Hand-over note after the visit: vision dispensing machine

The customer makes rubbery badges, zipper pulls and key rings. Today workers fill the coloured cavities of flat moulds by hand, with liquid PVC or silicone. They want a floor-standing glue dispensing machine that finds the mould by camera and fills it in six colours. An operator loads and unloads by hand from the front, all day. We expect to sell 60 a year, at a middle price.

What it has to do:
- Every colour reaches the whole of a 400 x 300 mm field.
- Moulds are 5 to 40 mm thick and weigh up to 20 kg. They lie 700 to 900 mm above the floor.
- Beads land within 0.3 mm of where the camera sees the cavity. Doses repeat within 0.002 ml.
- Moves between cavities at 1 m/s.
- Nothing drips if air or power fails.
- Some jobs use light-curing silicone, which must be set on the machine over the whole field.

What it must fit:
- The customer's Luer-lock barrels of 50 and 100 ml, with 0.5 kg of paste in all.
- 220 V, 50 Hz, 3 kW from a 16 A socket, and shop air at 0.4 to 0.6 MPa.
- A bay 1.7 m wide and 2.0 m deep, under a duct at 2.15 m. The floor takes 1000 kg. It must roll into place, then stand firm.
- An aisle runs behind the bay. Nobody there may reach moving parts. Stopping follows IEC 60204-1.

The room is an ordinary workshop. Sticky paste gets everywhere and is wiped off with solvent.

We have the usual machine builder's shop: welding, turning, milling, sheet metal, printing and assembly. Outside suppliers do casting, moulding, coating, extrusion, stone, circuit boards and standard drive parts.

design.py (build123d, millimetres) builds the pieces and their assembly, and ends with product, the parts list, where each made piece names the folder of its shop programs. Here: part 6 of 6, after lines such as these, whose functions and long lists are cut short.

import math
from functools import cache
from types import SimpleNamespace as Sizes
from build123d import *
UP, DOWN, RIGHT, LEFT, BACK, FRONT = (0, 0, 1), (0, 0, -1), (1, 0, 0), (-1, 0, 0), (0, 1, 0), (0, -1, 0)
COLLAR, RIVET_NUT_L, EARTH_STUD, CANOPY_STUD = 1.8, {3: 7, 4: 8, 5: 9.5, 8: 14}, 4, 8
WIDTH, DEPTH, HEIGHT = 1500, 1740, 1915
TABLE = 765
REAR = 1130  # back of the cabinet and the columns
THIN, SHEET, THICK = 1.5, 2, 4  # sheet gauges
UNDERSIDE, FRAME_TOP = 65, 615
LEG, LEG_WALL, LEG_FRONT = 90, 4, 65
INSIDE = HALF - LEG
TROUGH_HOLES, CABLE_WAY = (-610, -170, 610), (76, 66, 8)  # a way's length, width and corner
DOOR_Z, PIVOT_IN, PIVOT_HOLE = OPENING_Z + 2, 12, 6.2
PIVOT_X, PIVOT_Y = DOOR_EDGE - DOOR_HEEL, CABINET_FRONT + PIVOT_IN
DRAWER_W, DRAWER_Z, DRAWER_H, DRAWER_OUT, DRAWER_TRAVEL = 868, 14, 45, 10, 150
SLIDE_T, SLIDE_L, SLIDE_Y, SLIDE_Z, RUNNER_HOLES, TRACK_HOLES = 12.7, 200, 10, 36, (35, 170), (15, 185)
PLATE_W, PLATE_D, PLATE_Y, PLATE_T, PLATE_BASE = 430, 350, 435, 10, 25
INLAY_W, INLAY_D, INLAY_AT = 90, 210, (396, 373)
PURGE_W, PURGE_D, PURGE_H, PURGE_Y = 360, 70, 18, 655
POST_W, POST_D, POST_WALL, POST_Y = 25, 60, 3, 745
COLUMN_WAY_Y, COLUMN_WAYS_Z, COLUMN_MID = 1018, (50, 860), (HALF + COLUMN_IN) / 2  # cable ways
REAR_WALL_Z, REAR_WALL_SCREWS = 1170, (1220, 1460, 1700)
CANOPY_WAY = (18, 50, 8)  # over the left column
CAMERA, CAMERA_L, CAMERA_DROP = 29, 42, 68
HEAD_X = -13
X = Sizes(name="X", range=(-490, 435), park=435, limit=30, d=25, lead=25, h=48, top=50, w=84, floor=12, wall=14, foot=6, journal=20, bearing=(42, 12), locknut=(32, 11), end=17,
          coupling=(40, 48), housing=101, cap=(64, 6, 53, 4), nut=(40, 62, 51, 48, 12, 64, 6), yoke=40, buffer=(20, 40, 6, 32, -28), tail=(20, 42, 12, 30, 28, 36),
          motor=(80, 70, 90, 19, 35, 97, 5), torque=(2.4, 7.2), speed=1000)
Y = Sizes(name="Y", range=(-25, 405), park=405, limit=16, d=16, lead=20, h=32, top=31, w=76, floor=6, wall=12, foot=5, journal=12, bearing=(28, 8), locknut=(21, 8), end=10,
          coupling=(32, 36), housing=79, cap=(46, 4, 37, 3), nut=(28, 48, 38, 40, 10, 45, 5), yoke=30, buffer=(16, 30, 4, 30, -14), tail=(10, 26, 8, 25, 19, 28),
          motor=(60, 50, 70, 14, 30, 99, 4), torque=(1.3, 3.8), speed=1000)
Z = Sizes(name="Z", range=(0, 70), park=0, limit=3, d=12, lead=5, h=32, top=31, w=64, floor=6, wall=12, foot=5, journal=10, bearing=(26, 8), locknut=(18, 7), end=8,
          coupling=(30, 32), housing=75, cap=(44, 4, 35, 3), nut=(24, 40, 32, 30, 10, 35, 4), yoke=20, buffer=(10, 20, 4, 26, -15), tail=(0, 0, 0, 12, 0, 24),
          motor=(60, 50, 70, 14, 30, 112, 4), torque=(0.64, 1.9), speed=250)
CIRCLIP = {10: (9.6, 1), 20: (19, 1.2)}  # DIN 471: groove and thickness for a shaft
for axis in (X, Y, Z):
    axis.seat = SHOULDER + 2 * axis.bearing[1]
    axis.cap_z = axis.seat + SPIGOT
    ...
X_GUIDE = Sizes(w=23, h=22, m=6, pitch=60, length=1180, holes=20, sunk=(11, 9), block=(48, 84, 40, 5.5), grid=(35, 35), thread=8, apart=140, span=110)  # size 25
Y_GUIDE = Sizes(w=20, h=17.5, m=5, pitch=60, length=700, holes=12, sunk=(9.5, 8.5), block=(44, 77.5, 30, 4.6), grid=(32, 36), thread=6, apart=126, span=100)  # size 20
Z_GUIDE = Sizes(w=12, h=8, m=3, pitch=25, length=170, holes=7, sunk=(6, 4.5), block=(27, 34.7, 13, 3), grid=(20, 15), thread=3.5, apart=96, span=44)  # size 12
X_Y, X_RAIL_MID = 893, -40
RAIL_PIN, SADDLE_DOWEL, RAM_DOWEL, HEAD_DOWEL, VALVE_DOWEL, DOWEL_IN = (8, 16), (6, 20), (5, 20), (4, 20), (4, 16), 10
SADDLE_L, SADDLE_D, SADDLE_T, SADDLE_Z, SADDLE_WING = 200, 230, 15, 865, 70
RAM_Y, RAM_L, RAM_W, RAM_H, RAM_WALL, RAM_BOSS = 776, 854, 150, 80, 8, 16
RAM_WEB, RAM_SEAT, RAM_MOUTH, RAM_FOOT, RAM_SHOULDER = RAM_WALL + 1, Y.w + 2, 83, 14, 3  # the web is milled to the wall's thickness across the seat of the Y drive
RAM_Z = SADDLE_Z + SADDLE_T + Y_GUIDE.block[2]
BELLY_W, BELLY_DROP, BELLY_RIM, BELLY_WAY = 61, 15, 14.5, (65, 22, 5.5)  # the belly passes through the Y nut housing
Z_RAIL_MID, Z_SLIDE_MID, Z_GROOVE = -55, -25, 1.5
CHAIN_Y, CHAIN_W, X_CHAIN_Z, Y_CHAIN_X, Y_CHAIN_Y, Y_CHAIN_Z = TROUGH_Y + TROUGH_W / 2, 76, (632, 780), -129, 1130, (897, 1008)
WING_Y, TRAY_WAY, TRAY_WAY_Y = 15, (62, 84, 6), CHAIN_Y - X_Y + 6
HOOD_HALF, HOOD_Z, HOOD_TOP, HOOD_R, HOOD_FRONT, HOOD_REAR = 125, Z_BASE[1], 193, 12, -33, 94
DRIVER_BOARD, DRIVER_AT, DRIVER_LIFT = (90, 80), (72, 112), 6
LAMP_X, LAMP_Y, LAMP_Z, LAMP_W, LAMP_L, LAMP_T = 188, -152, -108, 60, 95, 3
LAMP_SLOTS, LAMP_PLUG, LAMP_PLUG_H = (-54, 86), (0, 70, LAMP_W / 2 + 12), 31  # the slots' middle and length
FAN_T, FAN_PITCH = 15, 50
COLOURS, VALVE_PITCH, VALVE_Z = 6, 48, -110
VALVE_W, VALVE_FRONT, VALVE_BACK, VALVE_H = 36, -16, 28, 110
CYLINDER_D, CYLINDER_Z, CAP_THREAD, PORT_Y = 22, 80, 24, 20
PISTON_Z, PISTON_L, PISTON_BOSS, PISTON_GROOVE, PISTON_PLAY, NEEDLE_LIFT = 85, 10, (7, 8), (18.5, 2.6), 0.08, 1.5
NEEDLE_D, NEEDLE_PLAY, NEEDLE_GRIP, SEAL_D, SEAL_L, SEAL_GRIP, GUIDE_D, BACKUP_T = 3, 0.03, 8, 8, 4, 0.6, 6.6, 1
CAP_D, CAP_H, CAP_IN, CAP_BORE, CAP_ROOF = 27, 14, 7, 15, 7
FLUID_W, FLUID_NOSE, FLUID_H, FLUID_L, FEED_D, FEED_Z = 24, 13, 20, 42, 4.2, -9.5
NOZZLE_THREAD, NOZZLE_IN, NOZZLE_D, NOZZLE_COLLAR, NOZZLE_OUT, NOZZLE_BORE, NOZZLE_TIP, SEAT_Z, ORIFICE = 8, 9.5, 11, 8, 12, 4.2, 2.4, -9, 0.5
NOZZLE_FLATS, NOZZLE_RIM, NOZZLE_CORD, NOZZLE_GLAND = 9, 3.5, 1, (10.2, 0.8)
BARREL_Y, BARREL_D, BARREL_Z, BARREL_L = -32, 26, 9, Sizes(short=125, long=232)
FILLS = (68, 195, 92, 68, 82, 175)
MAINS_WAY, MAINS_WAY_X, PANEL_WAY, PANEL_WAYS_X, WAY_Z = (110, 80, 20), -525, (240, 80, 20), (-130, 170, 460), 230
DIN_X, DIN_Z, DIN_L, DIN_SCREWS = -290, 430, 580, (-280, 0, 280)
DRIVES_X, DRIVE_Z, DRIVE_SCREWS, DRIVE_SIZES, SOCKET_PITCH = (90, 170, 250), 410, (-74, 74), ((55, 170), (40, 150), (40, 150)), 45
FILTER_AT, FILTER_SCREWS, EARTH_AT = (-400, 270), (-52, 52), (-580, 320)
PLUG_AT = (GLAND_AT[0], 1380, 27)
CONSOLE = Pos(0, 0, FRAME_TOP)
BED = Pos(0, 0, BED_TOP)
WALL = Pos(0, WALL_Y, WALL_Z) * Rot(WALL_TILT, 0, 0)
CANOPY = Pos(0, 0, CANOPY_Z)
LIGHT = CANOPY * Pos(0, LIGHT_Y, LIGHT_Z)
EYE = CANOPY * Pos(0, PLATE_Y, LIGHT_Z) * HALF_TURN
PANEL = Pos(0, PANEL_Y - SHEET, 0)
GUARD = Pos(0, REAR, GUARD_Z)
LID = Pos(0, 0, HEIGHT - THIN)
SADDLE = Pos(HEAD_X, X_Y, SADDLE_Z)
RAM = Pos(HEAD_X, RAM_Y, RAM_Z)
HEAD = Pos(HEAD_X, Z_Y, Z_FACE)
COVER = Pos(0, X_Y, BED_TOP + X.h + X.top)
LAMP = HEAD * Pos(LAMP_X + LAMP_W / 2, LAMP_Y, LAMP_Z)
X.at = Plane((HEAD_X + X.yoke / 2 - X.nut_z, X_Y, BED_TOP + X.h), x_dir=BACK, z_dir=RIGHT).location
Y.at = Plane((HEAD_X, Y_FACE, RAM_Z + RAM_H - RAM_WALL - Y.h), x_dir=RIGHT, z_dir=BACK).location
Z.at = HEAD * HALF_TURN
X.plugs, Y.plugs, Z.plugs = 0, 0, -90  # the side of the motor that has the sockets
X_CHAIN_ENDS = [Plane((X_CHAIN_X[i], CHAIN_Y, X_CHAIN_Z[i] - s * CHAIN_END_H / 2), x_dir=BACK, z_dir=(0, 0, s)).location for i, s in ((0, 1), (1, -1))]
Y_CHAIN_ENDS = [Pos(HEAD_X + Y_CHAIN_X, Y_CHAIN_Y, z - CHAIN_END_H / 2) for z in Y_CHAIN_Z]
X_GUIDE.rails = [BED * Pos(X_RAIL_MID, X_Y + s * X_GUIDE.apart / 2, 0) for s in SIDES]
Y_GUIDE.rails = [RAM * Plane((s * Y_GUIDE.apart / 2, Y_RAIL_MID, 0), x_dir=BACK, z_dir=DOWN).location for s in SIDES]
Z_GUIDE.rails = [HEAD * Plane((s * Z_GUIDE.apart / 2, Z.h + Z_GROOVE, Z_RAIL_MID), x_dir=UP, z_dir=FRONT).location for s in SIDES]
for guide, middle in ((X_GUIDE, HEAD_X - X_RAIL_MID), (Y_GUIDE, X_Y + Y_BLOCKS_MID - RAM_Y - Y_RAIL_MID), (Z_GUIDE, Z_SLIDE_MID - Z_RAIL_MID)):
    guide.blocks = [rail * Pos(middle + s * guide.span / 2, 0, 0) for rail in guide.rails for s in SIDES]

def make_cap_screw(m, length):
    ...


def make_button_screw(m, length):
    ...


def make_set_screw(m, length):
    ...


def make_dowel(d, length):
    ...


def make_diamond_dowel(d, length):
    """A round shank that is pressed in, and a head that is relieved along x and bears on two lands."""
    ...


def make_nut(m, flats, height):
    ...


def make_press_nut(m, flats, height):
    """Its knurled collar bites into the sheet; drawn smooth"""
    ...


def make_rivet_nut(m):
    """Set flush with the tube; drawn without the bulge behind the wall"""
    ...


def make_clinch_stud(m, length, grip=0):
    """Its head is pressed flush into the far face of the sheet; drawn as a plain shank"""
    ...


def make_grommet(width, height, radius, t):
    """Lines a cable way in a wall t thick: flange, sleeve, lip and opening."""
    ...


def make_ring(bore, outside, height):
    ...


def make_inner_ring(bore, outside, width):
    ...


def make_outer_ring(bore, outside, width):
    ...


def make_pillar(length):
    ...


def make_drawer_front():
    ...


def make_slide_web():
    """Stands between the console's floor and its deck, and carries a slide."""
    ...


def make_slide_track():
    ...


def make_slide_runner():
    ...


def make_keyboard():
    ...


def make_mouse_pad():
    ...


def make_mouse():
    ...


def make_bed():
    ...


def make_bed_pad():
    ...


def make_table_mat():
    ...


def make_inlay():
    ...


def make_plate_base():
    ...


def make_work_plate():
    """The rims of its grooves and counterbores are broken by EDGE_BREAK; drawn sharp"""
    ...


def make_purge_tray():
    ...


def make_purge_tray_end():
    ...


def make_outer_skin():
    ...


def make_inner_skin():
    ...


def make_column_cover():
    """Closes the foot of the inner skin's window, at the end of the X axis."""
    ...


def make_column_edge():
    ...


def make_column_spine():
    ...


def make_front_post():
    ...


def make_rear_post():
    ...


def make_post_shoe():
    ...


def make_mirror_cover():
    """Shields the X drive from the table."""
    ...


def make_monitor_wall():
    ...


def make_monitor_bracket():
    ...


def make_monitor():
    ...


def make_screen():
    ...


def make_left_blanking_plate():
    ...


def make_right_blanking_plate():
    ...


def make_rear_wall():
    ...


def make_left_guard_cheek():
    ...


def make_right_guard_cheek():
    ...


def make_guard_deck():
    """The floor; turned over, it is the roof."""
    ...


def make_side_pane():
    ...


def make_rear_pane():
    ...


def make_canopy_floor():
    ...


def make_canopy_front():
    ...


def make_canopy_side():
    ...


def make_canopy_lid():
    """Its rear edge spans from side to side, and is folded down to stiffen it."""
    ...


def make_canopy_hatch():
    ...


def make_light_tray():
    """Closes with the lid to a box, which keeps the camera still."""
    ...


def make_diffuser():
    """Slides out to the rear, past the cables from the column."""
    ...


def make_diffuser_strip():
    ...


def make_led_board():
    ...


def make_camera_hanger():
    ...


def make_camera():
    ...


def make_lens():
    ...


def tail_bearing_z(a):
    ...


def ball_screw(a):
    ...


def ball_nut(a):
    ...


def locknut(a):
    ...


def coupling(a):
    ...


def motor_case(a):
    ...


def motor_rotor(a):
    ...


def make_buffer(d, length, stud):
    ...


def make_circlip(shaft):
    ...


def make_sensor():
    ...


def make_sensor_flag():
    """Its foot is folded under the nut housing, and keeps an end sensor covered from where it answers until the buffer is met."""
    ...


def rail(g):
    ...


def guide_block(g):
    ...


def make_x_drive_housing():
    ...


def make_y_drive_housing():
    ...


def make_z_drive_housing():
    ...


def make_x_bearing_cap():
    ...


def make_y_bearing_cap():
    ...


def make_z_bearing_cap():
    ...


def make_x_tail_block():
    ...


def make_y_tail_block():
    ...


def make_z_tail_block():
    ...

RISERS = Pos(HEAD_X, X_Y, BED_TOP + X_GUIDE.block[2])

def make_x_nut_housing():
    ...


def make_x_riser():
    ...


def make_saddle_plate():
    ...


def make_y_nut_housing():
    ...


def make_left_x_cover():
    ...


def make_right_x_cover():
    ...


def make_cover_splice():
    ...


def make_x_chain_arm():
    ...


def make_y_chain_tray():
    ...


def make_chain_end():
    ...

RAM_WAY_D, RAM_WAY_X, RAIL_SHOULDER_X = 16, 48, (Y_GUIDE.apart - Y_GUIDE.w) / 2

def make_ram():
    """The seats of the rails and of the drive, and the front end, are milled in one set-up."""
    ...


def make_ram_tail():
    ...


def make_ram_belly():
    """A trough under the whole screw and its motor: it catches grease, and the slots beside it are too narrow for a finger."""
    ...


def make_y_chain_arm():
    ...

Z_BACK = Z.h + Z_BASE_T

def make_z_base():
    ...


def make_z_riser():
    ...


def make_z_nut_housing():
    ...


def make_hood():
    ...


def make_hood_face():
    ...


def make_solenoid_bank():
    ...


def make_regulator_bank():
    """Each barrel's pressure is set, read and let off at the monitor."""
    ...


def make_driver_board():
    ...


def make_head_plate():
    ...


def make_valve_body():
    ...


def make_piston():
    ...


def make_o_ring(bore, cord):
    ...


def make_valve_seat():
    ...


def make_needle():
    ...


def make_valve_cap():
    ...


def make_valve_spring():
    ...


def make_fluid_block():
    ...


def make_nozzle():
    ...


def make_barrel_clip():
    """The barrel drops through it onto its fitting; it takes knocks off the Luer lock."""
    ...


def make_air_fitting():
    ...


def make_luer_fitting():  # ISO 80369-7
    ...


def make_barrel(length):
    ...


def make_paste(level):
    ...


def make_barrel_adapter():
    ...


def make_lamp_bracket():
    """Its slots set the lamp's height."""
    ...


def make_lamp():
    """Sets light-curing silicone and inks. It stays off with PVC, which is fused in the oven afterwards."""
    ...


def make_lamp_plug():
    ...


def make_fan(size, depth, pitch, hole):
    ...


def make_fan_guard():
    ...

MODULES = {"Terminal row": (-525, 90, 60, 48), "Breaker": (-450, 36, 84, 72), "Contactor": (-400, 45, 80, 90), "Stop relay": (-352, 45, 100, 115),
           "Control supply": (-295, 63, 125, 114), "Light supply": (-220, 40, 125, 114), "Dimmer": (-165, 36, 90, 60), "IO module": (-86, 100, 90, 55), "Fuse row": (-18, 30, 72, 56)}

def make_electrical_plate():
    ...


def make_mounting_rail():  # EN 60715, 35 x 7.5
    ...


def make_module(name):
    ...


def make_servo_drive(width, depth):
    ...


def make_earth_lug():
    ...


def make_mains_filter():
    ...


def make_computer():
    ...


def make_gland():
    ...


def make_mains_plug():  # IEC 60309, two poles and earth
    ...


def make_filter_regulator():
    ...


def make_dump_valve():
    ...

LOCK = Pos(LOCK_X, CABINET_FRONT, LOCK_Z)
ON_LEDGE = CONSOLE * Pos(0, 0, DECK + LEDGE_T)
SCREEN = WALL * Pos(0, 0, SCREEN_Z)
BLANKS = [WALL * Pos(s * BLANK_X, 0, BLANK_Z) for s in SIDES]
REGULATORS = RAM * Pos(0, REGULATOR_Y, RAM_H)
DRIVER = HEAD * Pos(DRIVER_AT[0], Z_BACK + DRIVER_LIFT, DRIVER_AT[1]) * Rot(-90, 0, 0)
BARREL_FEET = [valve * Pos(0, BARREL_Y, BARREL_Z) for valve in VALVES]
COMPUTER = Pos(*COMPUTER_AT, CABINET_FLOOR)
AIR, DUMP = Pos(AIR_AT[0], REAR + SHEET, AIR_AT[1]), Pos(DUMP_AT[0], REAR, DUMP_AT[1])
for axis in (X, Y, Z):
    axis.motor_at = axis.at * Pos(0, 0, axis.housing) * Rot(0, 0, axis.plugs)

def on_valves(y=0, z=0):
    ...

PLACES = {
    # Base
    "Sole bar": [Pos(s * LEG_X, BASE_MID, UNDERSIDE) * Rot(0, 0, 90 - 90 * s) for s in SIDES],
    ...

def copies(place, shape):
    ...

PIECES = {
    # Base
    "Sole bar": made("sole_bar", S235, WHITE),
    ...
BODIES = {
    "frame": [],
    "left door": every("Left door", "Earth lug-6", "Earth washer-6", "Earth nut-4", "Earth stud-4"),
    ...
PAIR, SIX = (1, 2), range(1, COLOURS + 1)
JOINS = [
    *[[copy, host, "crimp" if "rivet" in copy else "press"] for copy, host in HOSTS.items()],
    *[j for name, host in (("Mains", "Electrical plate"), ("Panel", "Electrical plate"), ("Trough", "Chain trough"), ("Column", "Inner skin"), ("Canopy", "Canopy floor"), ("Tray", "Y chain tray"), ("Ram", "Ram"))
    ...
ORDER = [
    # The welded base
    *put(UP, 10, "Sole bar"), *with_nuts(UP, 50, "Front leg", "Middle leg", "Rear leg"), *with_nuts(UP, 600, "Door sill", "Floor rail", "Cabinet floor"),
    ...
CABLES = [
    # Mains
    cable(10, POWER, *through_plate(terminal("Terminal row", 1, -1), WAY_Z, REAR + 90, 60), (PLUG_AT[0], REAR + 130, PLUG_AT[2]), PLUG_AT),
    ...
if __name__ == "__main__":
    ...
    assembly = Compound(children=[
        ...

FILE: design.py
        CONSOLE * Pos(0, -DRAWER_OUT - THIN, DRAWER_Z) * make_drawer_front(),  # Drawer front-1
        *copies(PLACES["Slide web"], make_slide_web()),  # Slide web
        *copies(PLACES["Slide track"], make_slide_track()),  # Slide track
        *copies(PLACES["Slide runner"], make_slide_runner()),  # Slide runner
        *copies(PLACES["Track screw"], make_button_screw(4, 6)),  # Track screw
        *copies(PLACES["Runner screw"], make_button_screw(4, 6)),  # Runner screw
        ON_LEDGE * Pos(-57, 134, 0) * make_keyboard(),  # Keyboard-1
        ON_LEDGE * Pos(268, 141, 0) * make_mouse_pad(),  # Mouse pad-1
        ON_LEDGE * Pos(228, 150, 2) * make_mouse(),  # Mouse-1
        *copies(PLACES["Bed pad"], make_bed_pad()),  # Bed pad
        BED * make_bed(),  # Bed-1
        *copies(PLACES["Bed bolt"], make_cap_screw(12, 50)),  # Bed bolt
        *copies(PLACES["Rail pin"], make_dowel(*RAIL_PIN)),  # Rail pin
        BED * make_table_mat(),  # Table mat-1
        BED * Pos(*INLAY_AT, 0) * make_inlay(),  # Inlay-1
        BED * Pos(0, PLATE_Y, 0) * make_plate_base(),  # Plate base-1
        BED * Pos(0, PLATE_Y, PLATE_BASE) * make_work_plate(),  # Work plate-1
        *copies(PLACES["Plate screw"], make_cap_screw(6, 40)),  # Plate screw
        Pos(0, PURGE_Y, TABLE) * make_purge_tray(),  # Purge tray-1
        *copies(PLACES["Purge tray end"], make_purge_tray_end()),  # Purge tray end
        *copies(PLACES["Outer skin"], make_outer_skin()),  # Outer skin
        *copies(PLACES["Inner skin"], make_inner_skin()),  # Inner skin
        *copies(PLACES["Column edge"], make_column_edge()),  # Column edge
        *copies(PLACES["Column cover"], make_column_cover()),  # Column cover
        *copies(PLACES["Column cover screw"], make_button_screw(4, 10)),  # Column cover screw
        *copies(PLACES["Column spine"], make_column_spine()),  # Column spine
        *copies(PLACES["Front post"], make_front_post()),  # Front post
        *copies(PLACES["Rear post"], make_rear_post()),  # Rear post
        *copies(PLACES["Post shoe"], make_post_shoe()),  # Post shoe
        *copies(PLACES["Column bolt"], make_cap_screw(8, 20)),  # Column bolt
        Pos(0, POST_Y - THIN, TABLE) * make_mirror_cover(),  # Mirror cover-1
        *copies(PLACES["Mirror screw"], make_button_screw(4, 10)),  # Mirror screw
        WALL * make_monitor_wall(),  # Monitor wall-1
        SCREEN * make_monitor_bracket(),  # Monitor bracket-1
        *copies(PLACES["Wall screw"], make_button_screw(5, 12)),  # Wall screw
        SCREEN * make_monitor(),  # Monitor-1
        SCREEN * make_screen(),  # Screen-1
        *copies(PLACES["Monitor screw"], make_button_screw(4, 10)),  # Monitor screw
        BLANKS[0] * make_left_blanking_plate(),  # Left blanking plate-1
        BLANKS[1] * make_right_blanking_plate(),  # Right blanking plate-1
        *copies(PLACES["Blanking screw"], make_button_screw(4, 6)),  # Blanking screw
        Pos(0, REAR, REAR_WALL_Z) * make_rear_wall(),  # Rear wall-1
        *copies(PLACES["Rear wall screw"], make_button_screw(5, 12)),  # Rear wall screw
        GUARD * make_left_guard_cheek(),  # Left guard cheek-1
        GUARD * make_right_guard_cheek(),  # Right guard cheek-1
        *copies(PLACES["Guard deck"], make_guard_deck()),  # Guard deck
        *copies(PLACES["Guard screw"], make_cap_screw(5, 14)),  # Guard screw
        *copies(PLACES["Side pane"], make_side_pane()),  # Side pane
        GUARD * make_rear_pane(),  # Rear pane-1
        *copies(PLACES["Pane screw"], make_button_screw(5, 16)),  # Pane screw
        CANOPY * make_canopy_floor(),  # Canopy floor-1
        CANOPY * Pos(0, 0, THICK) * make_canopy_front(),  # Canopy front-1
        *copies(PLACES["Canopy side"], make_canopy_side()),  # Canopy side
        LID * make_canopy_lid(),  # Canopy lid-1
        LID * make_canopy_hatch(),  # Canopy hatch-1
        *copies(PLACES["Hatch screw"], make_button_screw(4, 10)),  # Hatch screw
        LIGHT * make_light_tray(),  # Light tray-1
        *copies(PLACES["Canopy nut"], make_nut(8, 13, 6.8)),  # Canopy nut
        CANOPY * Pos(0, 0, THICK) * make_diffuser(),  # Diffuser-1
        *copies(PLACES["Diffuser strip"], make_diffuser_strip()),  # Diffuser strip
        *copies(PLACES["Diffuser screw"], make_button_screw(4, 16)),  # Diffuser screw
        *copies(PLACES["LED board"], make_led_board()),  # LED board
        *copies(PLACES["LED board screw"], make_button_screw(3, 6)),  # LED board screw
        EYE * make_camera_hanger(),  # Camera hanger-1
        *copies(PLACES["Hanger screw"], make_cap_screw(4, 16)),  # Hanger screw
        EYE * make_camera(),  # Camera-1
        *copies(PLACES["Camera screw"], make_cap_screw(3, 12)),  # Camera screw
        EYE * Pos(0, 0, -CAMERA_DROP) * make_lens(),  # Lens-1
        X.at * make_x_drive_housing(),  # X drive housing-1
        *copies(PLACES["X housing bolt"], make_cap_screw(6, 25)),  # X housing bolt
        X.at * Pos(0, 0, X.cap_z) * Rot(180, 0, 0) * make_x_bearing_cap(),  # X bearing cap-1
        *copies(PLACES["X cap screw"], make_cap_screw(4, 16)),  # X cap screw
        *copies(PLACES["X thrust inner ring"], make_inner_ring(X.journal, *X.bearing)),  # X thrust inner ring
        *copies(PLACES["X thrust outer ring"], make_outer_ring(X.journal, *X.bearing)),  # X thrust outer ring
        X.at * ball_screw(X),  # X ball screw-1
        X.at * Pos(0, 0, X.nut_z) * ball_nut(X),  # X ball nut-1
        X.at * Pos(0, 0, X.nut_z) * make_x_nut_housing(),  # X nut housing-1
        *copies(PLACES["X nut screw"], make_cap_screw(6, 25)),  # X nut screw
        X.at * Pos(0, 0, X.seat) * locknut(X),  # X locknut-1
        X.at * Pos(0, 0, X.coupling_z) * coupling(X),  # X coupling-1
        X.motor_at * motor_case(X),  # X motor-1
        X.motor_at * motor_rotor(X),  # X rotor-1
        *copies(PLACES["X motor screw"], make_cap_screw(5, 16)),  # X motor screw
        X.at * Pos(0, 0, X.tail_z) * make_x_tail_block(),  # X tail block-1
        *copies(PLACES["X tail bolt"], make_cap_screw(6, 50)),  # X tail bolt
        X.at * Pos(0, 0, tail_bearing_z(X)) * make_inner_ring(*X.tail[:3]),  # X tail inner ring-1
        X.at * Pos(0, 0, tail_bearing_z(X)) * make_outer_ring(*X.tail[:3]),  # X tail outer ring-1
        X.at * Pos(0, 0, tail_bearing_z(X) - CIRCLIP[X.tail[0]][1]) * make_circlip(X.tail[0]),  # X circlip-1
        *copies(PLACES["X buffer"], make_buffer(*X.buffer[:3])),  # X buffer
        *copies(PLACES["X sensor"], make_sensor()),  # X sensor
        *copies(PLACES["X sensor screw"], make_button_screw(3, 10)),  # X sensor screw
        X.at * Pos(X.sensor_x, -X.h, X.nut_z) * make_sensor_flag(),  # X flag-1
        *copies(PLACES["X flag screw"], make_button_screw(3, 6)),  # X flag screw
        *copies(PLACES["X rail"], rail(X_GUIDE)),  # X rail
        *copies(PLACES["X block"], guide_block(X_GUIDE)),  # X block
        *copies(PLACES["X rail screw"], make_cap_screw(6, 25)),  # X rail screw
        Y.at * make_y_drive_housing(),  # Y drive housing-1
        *copies(PLACES["Y housing bolt"], make_cap_screw(5, 14)),  # Y housing bolt
        *copies(PLACES["Y bearing block screw"], make_cap_screw(5, 16)),  # Y bearing block screw
        Y.at * Pos(0, 0, Y.cap_z) * Rot(180, 0, 0) * make_y_bearing_cap(),  # Y bearing cap-1
        *copies(PLACES["Y cap screw"], make_cap_screw(3, 12)),  # Y cap screw
        *copies(PLACES["Y thrust inner ring"], make_inner_ring(Y.journal, *Y.bearing)),  # Y thrust inner ring
        *copies(PLACES["Y thrust outer ring"], make_outer_ring(Y.journal, *Y.bearing)),  # Y thrust outer ring
        Y.at * ball_screw(Y),  # Y ball screw-1
        Y.at * Pos(0, 0, Y.nut_z) * ball_nut(Y),  # Y ball nut-1
        Y.at * Pos(0, 0, Y.nut_z) * make_y_nut_housing(),  # Y nut housing-1
        *copies(PLACES["Y nut screw"], make_cap_screw(5, 20)),  # Y nut screw
        Y.at * Pos(0, 0, Y.seat) * locknut(Y),  # Y locknut-1
        Y.at * Pos(0, 0, Y.coupling_z) * coupling(Y),  # Y coupling-1
        Y.motor_at * motor_case(Y),  # Y motor-1
        Y.motor_at * motor_rotor(Y),  # Y rotor-1
        *copies(PLACES["Y motor screw"], make_cap_screw(4, 14)),  # Y motor screw
        Y.at * Pos(0, 0, Y.tail_z) * make_y_tail_block(),  # Y tail block-1
        *copies(PLACES["Y tail bolt"], make_cap_screw(5, 35)),  # Y tail bolt
        Y.at * Pos(0, 0, tail_bearing_z(Y)) * make_inner_ring(*Y.tail[:3]),  # Y tail inner ring-1
        Y.at * Pos(0, 0, tail_bearing_z(Y)) * make_outer_ring(*Y.tail[:3]),  # Y tail outer ring-1
        Y.at * Pos(0, 0, tail_bearing_z(Y) - CIRCLIP[Y.tail[0]][1]) * make_circlip(Y.tail[0]),  # Y circlip-1
        *copies(PLACES["Y buffer"], make_buffer(*Y.buffer[:3])),  # Y buffer
        *copies(PLACES["Y sensor"], make_sensor()),  # Y sensor
        *copies(PLACES["Y sensor screw"], make_button_screw(3, 10)),  # Y sensor screw
        Y.at * Pos(Y.sensor_x, -Y.h, Y.nut_z) * make_sensor_flag(),  # Y flag-1
        *copies(PLACES["Y flag screw"], make_button_screw(3, 6)),  # Y flag screw
        *copies(PLACES["Y rail"], rail(Y_GUIDE)),  # Y rail
        *copies(PLACES["Y block"], guide_block(Y_GUIDE)),  # Y block
        *copies(PLACES["Y rail screw"], make_cap_screw(5, 20)),  # Y rail screw
        Z.at * make_z_drive_housing(),  # Z drive housing-1
        *copies(PLACES["Z housing bolt"], make_cap_screw(5, 16)),  # Z housing bolt
        *copies(PLACES["Z bearing block screw"], make_cap_screw(5, 20)),  # Z bearing block screw
        Z.at * Pos(0, 0, Z.cap_z) * Rot(180, 0, 0) * make_z_bearing_cap(),  # Z bearing cap-1
        *copies(PLACES["Z cap screw"], make_cap_screw(3, 12)),  # Z cap screw
        *copies(PLACES["Z thrust inner ring"], make_inner_ring(Z.journal, *Z.bearing)),  # Z thrust inner ring
        *copies(PLACES["Z thrust outer ring"], make_outer_ring(Z.journal, *Z.bearing)),  # Z thrust outer ring
        Z.at * ball_screw(Z),  # Z ball screw-1
        Z.at * Pos(0, 0, Z.nut_z) * ball_nut(Z),  # Z ball nut-1
        Z.at * Pos(0, 0, Z.nut_z) * make_z_nut_housing(),  # Z nut housing-1
        *copies(PLACES["Z nut screw"], make_cap_screw(4, 18)),  # Z nut screw
        Z.at * Pos(0, 0, Z.seat) * locknut(Z),  # Z locknut-1
        Z.at * Pos(0, 0, Z.coupling_z) * coupling(Z),  # Z coupling-1
        Z.motor_at * motor_case(Z),  # Z motor-1
        Z.motor_at * motor_rotor(Z),  # Z rotor-1
        *copies(PLACES["Z motor screw"], make_cap_screw(4, 14)),  # Z motor screw
        Z.at * Pos(0, 0, Z.tail_z) * make_z_tail_block(),  # Z tail block-1
        *copies(PLACES["Z tail bolt"], make_cap_screw(4, 35)),  # Z tail bolt
        *copies(PLACES["Z buffer"], make_buffer(*Z.buffer[:3])),  # Z buffer
        *copies(PLACES["Z sensor"], make_sensor()),  # Z sensor
        *copies(PLACES["Z sensor screw"], make_button_screw(3, 10)),  # Z sensor screw
        Z.at * Pos(Z.sensor_x, -Z.h, Z.nut_z) * make_sensor_flag(),  # Z flag-1
        *copies(PLACES["Z flag screw"], make_button_screw(3, 6)),  # Z flag screw
        *copies(PLACES["Z rail"], rail(Z_GUIDE)),  # Z rail
        *copies(PLACES["Z block"], guide_block(Z_GUIDE)),  # Z block
        *copies(PLACES["Z rail screw"], make_cap_screw(3, 12)),  # Z rail screw
        *copies(PLACES["X riser"], make_x_riser()),  # X riser
        *copies(PLACES["X block screw"], make_cap_screw(6, 25)),  # X block screw
        *copies(PLACES["Yoke bolt"], make_cap_screw(6, 40)),  # Yoke bolt
        COVER * make_left_x_cover(),  # Left X cover-1
        COVER * make_right_x_cover(),  # Right X cover-1
        COVER * make_cover_splice(),  # Cover splice-1
        *copies(PLACES["Splice screw"], make_button_screw(4, 6)),  # Splice screw
        *copies(PLACES["X cover screw"], make_button_screw(4, 8)),  # X cover screw
        SADDLE * make_saddle_plate(),  # Saddle plate-1
        *copies(PLACES["Saddle bolt"], make_cap_screw(6, 20)),  # Saddle bolt
        *copies(PLACES["Y block screw"], make_cap_screw(5, 14)),  # Y block screw
        *copies(PLACES["Y nut housing bolt"], make_cap_screw(6, 20)),  # Y nut housing bolt
        RISERS * make_x_chain_arm(),  # X chain arm-1
        *copies(PLACES["X chain arm screw"], make_cap_screw(5, 10)),  # X chain arm screw

        SADDLE * Pos(0, 0, SADDLE_T) * make_y_chain_tray(),  # Y chain tray-1
        *copies(PLACES["Y chain tray screw"], make_button_screw(5, 12)),  # Y chain tray screw
        X_CHAIN_ENDS[0] * make_chain_end(),  # X chain anchor-1
        *copies(PLACES["X chain anchor screw"], make_button_screw(4, 8)),  # X chain anchor screw
        X_CHAIN_ENDS[1] * make_chain_end(),  # X chain end-1
        *copies(PLACES["X chain end screw"], make_button_screw(4, 8)),  # X chain end screw
        Y_CHAIN_ENDS[0] * make_chain_end(),  # Y chain anchor-1
        *copies(PLACES["Y chain anchor screw"], make_button_screw(4, 8)),  # Y chain anchor screw
        Y_CHAIN_ENDS[1] * make_chain_end(),  # Y chain end-1
        *copies(PLACES["Y chain end screw"], make_button_screw(4, 8)),  # Y chain end screw
        RAM * make_ram(),  # Ram-1
        RAM * Pos(0, RAM_L, 0) * make_ram_tail(),  # Ram tail-1
        *copies(PLACES["Ram tail screw"], make_button_screw(6, 12)),  # Ram tail screw
        RAM * make_ram_belly(),  # Ram belly-1
        *copies(PLACES["Belly pillar"], make_pillar(BELLY_DROP)),  # Belly pillar
        *copies(PLACES["Ram belly screw"], make_button_screw(4, 8)),  # Ram belly screw
        RAM * make_y_chain_arm(),  # Y chain arm-1
        *copies(PLACES["Y chain arm screw"], make_cap_screw(5, 10)),  # Y chain arm screw
        HEAD * make_z_base(),  # Z base-1
        *copies(PLACES["Z base bolt"], make_cap_screw(6, 16)),  # Z base bolt
        HEAD * make_hood(),  # Hood-1
        *copies(PLACES["Hood screw"], make_button_screw(4, 8)),  # Hood screw
        *copies(PLACES["Hood face"], make_hood_face()),  # Hood face
        *copies(PLACES["Hood face screw"], make_button_screw(4, 8)),  # Hood face screw
        *copies(PLACES["Front pillar"], make_pillar(Z.h - HOOD_FRONT)),  # Front pillar
        *copies(PLACES["Rear pillar"], make_pillar(HOOD_REAR - Z_BACK)),  # Rear pillar
        *copies(PLACES["Solenoid bank"], make_solenoid_bank()),  # Solenoid bank
        *copies(PLACES["Solenoid screw"], make_cap_screw(4, 25)),  # Solenoid screw
        REGULATORS * make_regulator_bank(),  # Regulator bank-1
        *copies(PLACES["Regulator screw"], make_cap_screw(4, 14)),  # Regulator screw
        DRIVER * make_driver_board(),  # Driver board-1
        *copies(PLACES["Board spacer"], make_ring(3.2, 6, DRIVER_LIFT)),  # Board spacer
        *copies(PLACES["Driver board screw"], make_button_screw(3, 16)),  # Driver board screw
        *copies(PLACES["Z riser"], make_z_riser()),  # Z riser
        *copies(PLACES["Z block screw"], make_cap_screw(3, 10)),  # Z block screw
        HEAD * make_head_plate(),  # Head plate-1
        *copies(PLACES["Head bolt"], make_cap_screw(5, 20)),  # Head bolt
        *copies(PLACES["Z nut housing bolt"], make_cap_screw(5, 16)),  # Z nut housing bolt
        *copies(PLACES["Valve body"], make_valve_body()),  # Valve body
        *copies(PLACES["Valve screw"], make_cap_screw(4, 50)),  # Valve screw
        *copies(PLACES["Piston"], make_piston()),  # Piston
        *copies(PLACES["Piston ring"], make_o_ring(18, 2)),  # Piston ring
        *copies(PLACES["Needle"], make_needle()),  # Needle
        *copies(PLACES["Valve spring"], make_valve_spring()),  # Valve spring
        *copies(PLACES["Valve cap"], make_valve_cap()),  # Valve cap
        *copies(PLACES["Stroke screw"], make_set_screw(6, 25)),  # Stroke screw
        *copies(PLACES["Stroke nut"], make_nut(6, 10, 3)),  # Stroke nut
        *copies(PLACES["Air seal"], make_ring(NEEDLE_D - SEAL_GRIP, SEAL_D + 0.1, SEAL_L)),  # Air seal
        *copies(PLACES["Paste seal"], make_ring(NEEDLE_D - SEAL_GRIP, SEAL_D + 0.1, SEAL_L)),  # Paste seal
        *copies(PLACES["Backup ring"], make_ring(NEEDLE_D + 0.1, SEAL_D - 0.1, BACKUP_T)),  # Backup ring
        *copies(PLACES["Air plug"], make_set_screw(4, 4)),  # Air plug
        *copies(PLACES["Valve fitting"], make_air_fitting()),  # Valve fitting
        *copies(PLACES["Fluid block"], make_fluid_block()),  # Fluid block
        *copies(PLACES["Fluid block screw"], make_cap_screw(3, 25)),  # Fluid block screw
        *copies(PLACES["Feed plug"], make_set_screw(5, 5)),  # Feed plug
        *copies(PLACES["Nozzle ring"], make_o_ring(NOZZLE_THREAD, NOZZLE_CORD)),  # Nozzle ring
        *copies(PLACES["Nozzle"], make_nozzle()),  # Nozzle
        *copies(PLACES["Valve seat"], make_valve_seat()),  # Valve seat
        *copies(PLACES["Luer fitting"], make_luer_fitting()),  # Luer fitting
        *copies(PLACES["Barrel clip"], make_barrel_clip()),  # Barrel clip
        *copies(PLACES["Clip screw"], make_button_screw(3, 10)),  # Clip screw
        *copies(PLACES["Short barrel"], make_barrel(BARREL_L.short)),  # Short barrel
        *copies(PLACES["Long barrel"], make_barrel(BARREL_L.long)),  # Long barrel
        BARREL_FEET[0] * make_paste(FILLS[0]),  # White paste-1
        BARREL_FEET[1] * make_paste(FILLS[1]),  # Yellow paste-1
        BARREL_FEET[2] * make_paste(FILLS[2]),  # Blue paste-1
        BARREL_FEET[3] * make_paste(FILLS[3]),  # Green paste-1
        BARREL_FEET[4] * make_paste(FILLS[4]),  # Sky blue paste-1
        BARREL_FEET[5] * make_paste(FILLS[5]),  # Red paste-1
        *copies(PLACES["Barrel adapter"], make_barrel_adapter()),  # Barrel adapter
        *copies(PLACES["Barrel fitting"], make_air_fitting()),  # Barrel fitting
        HEAD * make_lamp_bracket(),  # Lamp bracket-1
        *copies(PLACES["Lamp bracket screw"], make_cap_screw(4, 10)),  # Lamp bracket screw
        LAMP * make_lamp(),  # Lamp-1
        *copies(PLACES["Lamp screw"], make_button_screw(4, 10)),  # Lamp screw
        LAMP * Pos(*LAMP_PLUG) * make_lamp_plug(),  # Lamp fitting-1
        LAMP * make_fan(LAMP_W, FAN_T, FAN_PITCH, 3.4),  # Lamp fan-1
        LAMP * Pos(0, -FAN_T, 0) * make_fan_guard(),  # Fan guard-1
        *copies(PLACES["Fan screw"], make_button_screw(3, 25)),  # Fan screw
        PANEL * make_electrical_plate(),  # Electrical plate-1
        *copies(PLACES["Panel bolt"], make_button_screw(5, 12)),  # Panel bolt
        *copies(PLACES["Panel foot screw"], make_button_screw(4, 8)),  # Panel foot screw
        PANEL * Pos(DIN_X, 0, DIN_Z) * make_mounting_rail(),  # Mounting rail-1
        *copies(PLACES["Mounting rail screw"], make_button_screw(4, 6)),  # Mounting rail screw
        PANEL * Pos(MODULES["Terminal row"][0], 0, DIN_Z) * make_module("Terminal row"),  # Terminal row-1
        PANEL * Pos(MODULES["Breaker"][0], 0, DIN_Z) * make_module("Breaker"),  # Breaker-1
        PANEL * Pos(MODULES["Contactor"][0], 0, DIN_Z) * make_module("Contactor"),  # Contactor-1
        PANEL * Pos(MODULES["Stop relay"][0], 0, DIN_Z) * make_module("Stop relay"),  # Stop relay-1
        PANEL * Pos(MODULES["Control supply"][0], 0, DIN_Z) * make_module("Control supply"),  # Control supply-1
        PANEL * Pos(MODULES["Light supply"][0], 0, DIN_Z) * make_module("Light supply"),  # Light supply-1
        PANEL * Pos(MODULES["Dimmer"][0], 0, DIN_Z) * make_module("Dimmer"),  # Dimmer-1
        PANEL * Pos(MODULES["IO module"][0], 0, DIN_Z) * make_module("IO module"),  # IO module-1
        PANEL * Pos(MODULES["Fuse row"][0], 0, DIN_Z) * make_module("Fuse row"),  # Fuse row-1
        PANEL * Pos(DRIVES_X[0], 0, DRIVE_Z) * make_servo_drive(*DRIVE_SIZES[0]),  # X servo drive-1
        PANEL * Pos(DRIVES_X[1], 0, DRIVE_Z) * make_servo_drive(*DRIVE_SIZES[1]),  # Y servo drive-1
        PANEL * Pos(DRIVES_X[2], 0, DRIVE_Z) * make_servo_drive(*DRIVE_SIZES[2]),  # Z servo drive-1
        *copies(PLACES["Servo drive screw"], make_cap_screw(4, 10)),  # Servo drive screw
        PANEL * Pos(FILTER_AT[0], 0, FILTER_AT[1]) * make_mains_filter(),  # Mains filter-1
        *copies(PLACES["Filter screw"], make_button_screw(4, 8)),  # Filter screw
        *copies(PLACES["Earth lug"], make_earth_lug()),  # Earth lug
        *copies(PLACES["Earth washer"], make_ring(4.3, 8, 0.5)),  # Earth washer
        *copies(PLACES["Earth screw"], make_cap_screw(4, 8)),  # Earth screw
        *copies(PLACES["Earth nut"], make_nut(4, 7, 3.2)),  # Earth nut
        COMPUTER * make_computer(),  # Computer-1
        *copies(PLACES["Computer screw"], make_button_screw(4, 8)),  # Computer screw
        *copies(PLACES["Cabinet fan"], make_fan(120, 38, 105, 4.4)),  # Cabinet fan
        *copies(PLACES["Cabinet fan screw"], make_cap_screw(4, 45)),  # Cabinet fan screw
        *copies(PLACES["Gland"], make_gland()),  # Gland
        *copies(PLACES["Gland nut"], make_nut(20, 26, 5)),  # Gland nut
        Pos(*PLUG_AT) * Rot(-90, 0, 0) * make_mains_plug(),  # Mains plug-1
        AIR * make_filter_regulator(),  # Filter regulator-1
        DUMP * make_dump_valve(),  # Dump valve-1
        *copies(PLACES["Air unit screw"], make_cap_screw(4, 8)),  # Air unit screw
        *copies(PLACES["Dump valve screw"], make_cap_screw(4, 10)),  # Dump valve screw
        *copies(PLACES["Back panel nut"], make_nut(4, 7, 3.2)),  # Back panel nut
        PANEL * Pos(MAINS_WAY_X, 0, WAY_Z) * Rot(90, 0, 0) * make_grommet(*MAINS_WAY, SHEET),  # Mains grommet-1
        *copies(PLACES["Panel grommet"], make_grommet(*PANEL_WAY, SHEET)),  # Panel grommet
        *copies(PLACES["Trough grommet"], make_grommet(*CABLE_WAY, SHEET)),  # Trough grommet
        *copies(PLACES["Column grommet"], make_grommet(*CABLE_WAY, THIN)),  # Column grommet
        CANOPY * Pos(-COLUMN_MID, COLUMN_WAY_Y, 0) * Rot(180, 0, 0) * make_grommet(*CANOPY_WAY, THICK),  # Canopy grommet-1
        SADDLE * Pos(Y_CHAIN_X, TRAY_WAY_Y, SADDLE_T + SHEET) * make_grommet(*TRAY_WAY, SHEET),  # Tray grommet-1
        *copies(PLACES["Ram grommet"], make_grommet(RAM_WAY_D, RAM_WAY_D, RAM_WAY_D / 2, RAM_WEB)),  # Ram grommet
        *copies(PLACES["M3 rivet nut"], make_rivet_nut(3)),  # M3 rivet nut
        *copies(PLACES["M4 rivet nut"], make_rivet_nut(4)),  # M4 rivet nut
        *copies(PLACES["M5 rivet nut"], make_rivet_nut(5)),  # M5 rivet nut
        *copies(PLACES["M8 rivet nut"], make_rivet_nut(8)),  # M8 rivet nut
        *copies(PLACES["M3 press nut"], make_press_nut(3, 5.5, 3)),  # M3 press nut
        *copies(PLACES["M4 press nut"], make_press_nut(4, 7, 3.2)),  # M4 press nut
        *copies(PLACES["Earth stud"], make_clinch_stud(EARTH_STUD, 8)),  # Earth stud
        *copies(PLACES["Canopy stud"], make_clinch_stud(CANOPY_STUD, 20, THICK)),  # Canopy stud
        *copies(PLACES["Saddle dowel"], make_dowel(*SADDLE_DOWEL)),  # Saddle dowel
        *copies(PLACES["Saddle diamond dowel"], make_diamond_dowel(*SADDLE_DOWEL)),  # Saddle diamond dowel
        *copies(PLACES["Block dowel"], make_dowel(*SADDLE_DOWEL)),  # Block dowel
        *copies(PLACES["Ram dowel"], make_dowel(*RAM_DOWEL)),  # Ram dowel
        *copies(PLACES["Ram diamond dowel"], make_diamond_dowel(*RAM_DOWEL)),  # Ram diamond dowel
        *copies(PLACES["Head dowel"], make_dowel(*HEAD_DOWEL)),  # Head dowel
        *copies(PLACES["Head diamond dowel"], make_diamond_dowel(*HEAD_DOWEL)),  # Head diamond dowel
        *copies(PLACES["Valve dowel"], make_dowel(*VALVE_DOWEL)),  # Valve dowel
        *copies(PLACES["Valve diamond dowel"], make_diamond_dowel(*VALVE_DOWEL)),  # Valve diamond dowel
    ])

    def slide(name, on, moves, at, way, travel, **more):
        return {"name": name, "type": "slide", "on": on, "moves": moves, "at": list(at), "axis": list(way), "range": list(travel), **more}

    def hinge(name, on, moves, at, way, **more):
        return {"name": name, "type": "hinge", "on": on, "moves": moves, "at": list(at), "axis": list(way), **more}

    def thrust(a, torque):
        """Newtons at the nut, at 90% efficiency."""
        return round(0.9 * 2 * math.pi * torque * 1000 / a.lead)

    def stroke(i, **to):
        """Valve i lays a bead."""
        return [{"move": {f"needle {i}": NEEDLE_LIFT}, "seconds": 0.1}, {"move": to, "seconds": 0.9, "steady": True}, {"move": {f"needle {i}": 0}, "seconds": 0.1}]

    # A door opens until its face meets the rounded corner of the front leg
    corner = Vector(INSIDE + LEG_WALL - PIVOT_X, PIVOT_Y - LEG_FRONT - LEG_WALL)
    DOOR_SWING = round(math.degrees(math.atan2(corner.X, corner.Y) + math.acos((PIVOT_IN + LEG_WALL) / corner.length)), 2)
    PISTON_FORCE = round(0.5 * math.pi / 4 * (CYLINDER_D**2 - NEEDLE_D**2))  # at 5 bar

    product = {
        "name": "Six-colour vision dispenser",
        "yearly": 60,
        "pieces": PIECES,
        "bodies": BODIES,
        "joins": JOINS,
        # In use the controller keeps X between -410 and 355, which leaves a hand 100 at the columns, and Y between 0 and 375, which keeps the head behind the buttons. Z's lower
        # limit is taught above each mould, and downward its drive gives 100 N at most. The end sensors brake X and Y from full speed before their buffers; these can give
        # 20 and 12 before metal meets, and take 32 and 17 J in that. The ranges are given from buffer to buffer
        # The camera looks with Y at 0 and X at 30, where the lamp hides none of the field
        # The rear is enclosed. The front is open: no guard keeps a hand from the head, only the stop button
        "joints": [
            slide("X", "frame", "saddle", RISERS.position, RIGHT, X.range),
            slide("Y", "saddle", "ram", (HEAD_X, X_Y, RAM_Z), FRONT, Y.range),
            slide("Z", "ram", "head", (HEAD * Pos(0, Z.h, Z_SLIDE_MID)).position, DOWN, Z.range),
            *[hinge(f"{a.name} screw", on, f"{a.name} screw", a.at.position, way) for a, on, way in ((X, "frame", RIGHT), (Y, "ram", BACK), (Z, "ram", UP))],
            *[slide(f"needle {i}", "head", f"needle {i}", on_valves(z=PISTON_Z)[i - 1].position, UP, (0, NEEDLE_LIFT)) for i in SIX],
            slide("drawer", "frame", "drawer", (0, SLIDE_Y + SLIDE_L / 2, FRAME_TOP + SLIDE_Z), FRONT, (0, DRAWER_TRAVEL)),
            # The lock's cam holds the right door behind the post, and the right door holds the left one by its lip. The lock turns a quarter between stops inside its case; it is given no range
            hinge("left door", "frame", "left door", (-PIVOT_X, PIVOT_Y, DOOR_Z), DOWN, range=[0, DOOR_SWING], after={"lock": -90, "right door": 60}),
            hinge("right door", "frame", "right door", (PIVOT_X, PIVOT_Y, DOOR_Z), UP, range=[0, DOOR_SWING], after={"lock": -90}),
            hinge("lock", "right door", "lock", LOCK.position, BACK),
        ],
        "couples": [{"follows": f"{a.name} screw", "drive": a.name, "ratio": sign * 360 / a.lead, "between": [f"{a.name} ball screw-1", f"{a.name} ball nut-1"], "unit": True}
                    for a, sign in ((X, -1), (Y, -1), (Z, 1))],
        "drives": [
            *[{"joint": a.name, "by": [f"{a.name} motor-1", f"{a.name} rotor-1"], "rated": thrust(a, a.torque[0]), "peak": thrust(a, a.torque[1]), "speed": a.speed, "brake": a is Z} for a in (X, Y, Z)],
            *[{"joint": f"needle {i}", "by": [f"Valve body-{i}", f"Piston-{i}"], "rated": PISTON_FORCE, "peak": round(1.2 * PISTON_FORCE), "speed": 150} for i in SIX],
        ],
        "tools": [{"on": "Nozzle-3", "at": list(on_valves(z=-FLUID_H - NOZZLE_OUT)[2].position), "payload_kg": 0.5}],
        "stops": [
            *[{"joint": a.name, "at": at, "between": [f"{a.name} nut housing-1", f"{a.name} buffer-{i}"]} for a in (X, Y, Z) for i, at in zip(PAIR, a.range if a is Z else a.range[::-1])],
            *[{"joint": f"needle {i}", "at": at, "between": [f"{a}-{i}", f"{b}-{i}"]} for i in SIX for at, a, b in ((0, "Needle", "Valve seat"), (NEEDLE_LIFT, "Piston", "Stroke screw"))],
            *[{"joint": "drawer", "at": at, "between": ["Slide runner-1", "Slide track-1"]} for at in (0, DRAWER_TRAVEL)],
            *[{"joint": f"{side.lower()} door", "at": at, "between": [f"{side} door-1", other]} for side, i in (("Left", 1), ("Right", 2)) for at, other in ((0, "Door post-1"), (DOOR_SWING, f"Front leg-{i}"))],
        ],
        "springs": [{"copy": f"Valve spring-{i}", "from": [f"needle {i}", list(on_valves(z=PISTON_Z + PISTON_L)[i - 1].position)],
                     "to": ["head", list(on_valves(z=VALVE_H + CAP_H - CAP_ROOF)[i - 1].position)]} for i in SIX],
        "cables": CABLES,
        "order": ORDER,
        "carries": [{"on": ["Work plate-1"], "newtons": 200}],
        "show": [
            {"move": {"X": 30}, "seconds": 0.2},
            {"light": True, "seconds": 0.2},
            {"move": {"Z": 60}, "seconds": 0.3},
            *[{"move": {f"needle {i}": lift for i in SIX}, "seconds": 0.15} for lift in (NEEDLE_LIFT, 0)],
            {"move": {"Z": 0}, "seconds": 0.3},
            {"move": {"X": -270, "Y": 360}, "seconds": 0.9},
            {"move": {"Z": 66}, "seconds": 0.3},
            *stroke(6, X=40),
            {"move": {"X": 230, "Y": 200}, "seconds": 0.6},
            *stroke(2, X=-60),
            {"move": {"Z": 0}, "seconds": 0.3},
            {"move": {"X": 0, "Y": 0}, "seconds": 0.9},
        ],
        "spec": {
            "size": [WIDTH, DEPTH, HEIGHT], "grams": 850000, "volts": 220, "watts": 3000,
            "mates": [["Monitor bracket-1", "VESA 100"]],
            "flows": [flow for i in (1, COLOURS) for flow in [{"of": "liquid PVC", "bar": 4, "in": list(on_valves(BARREL_Y, 3)[i - 1].position), "out": list(on_valves(z=0.5 - FLUID_H - NOZZLE_OUT)[i - 1].position),
                                                             "open": {f"needle {i}": NEEDLE_LIFT}, "shut": {f"needle {i}": 0}, "bore": 0.3}]],
        },
    }
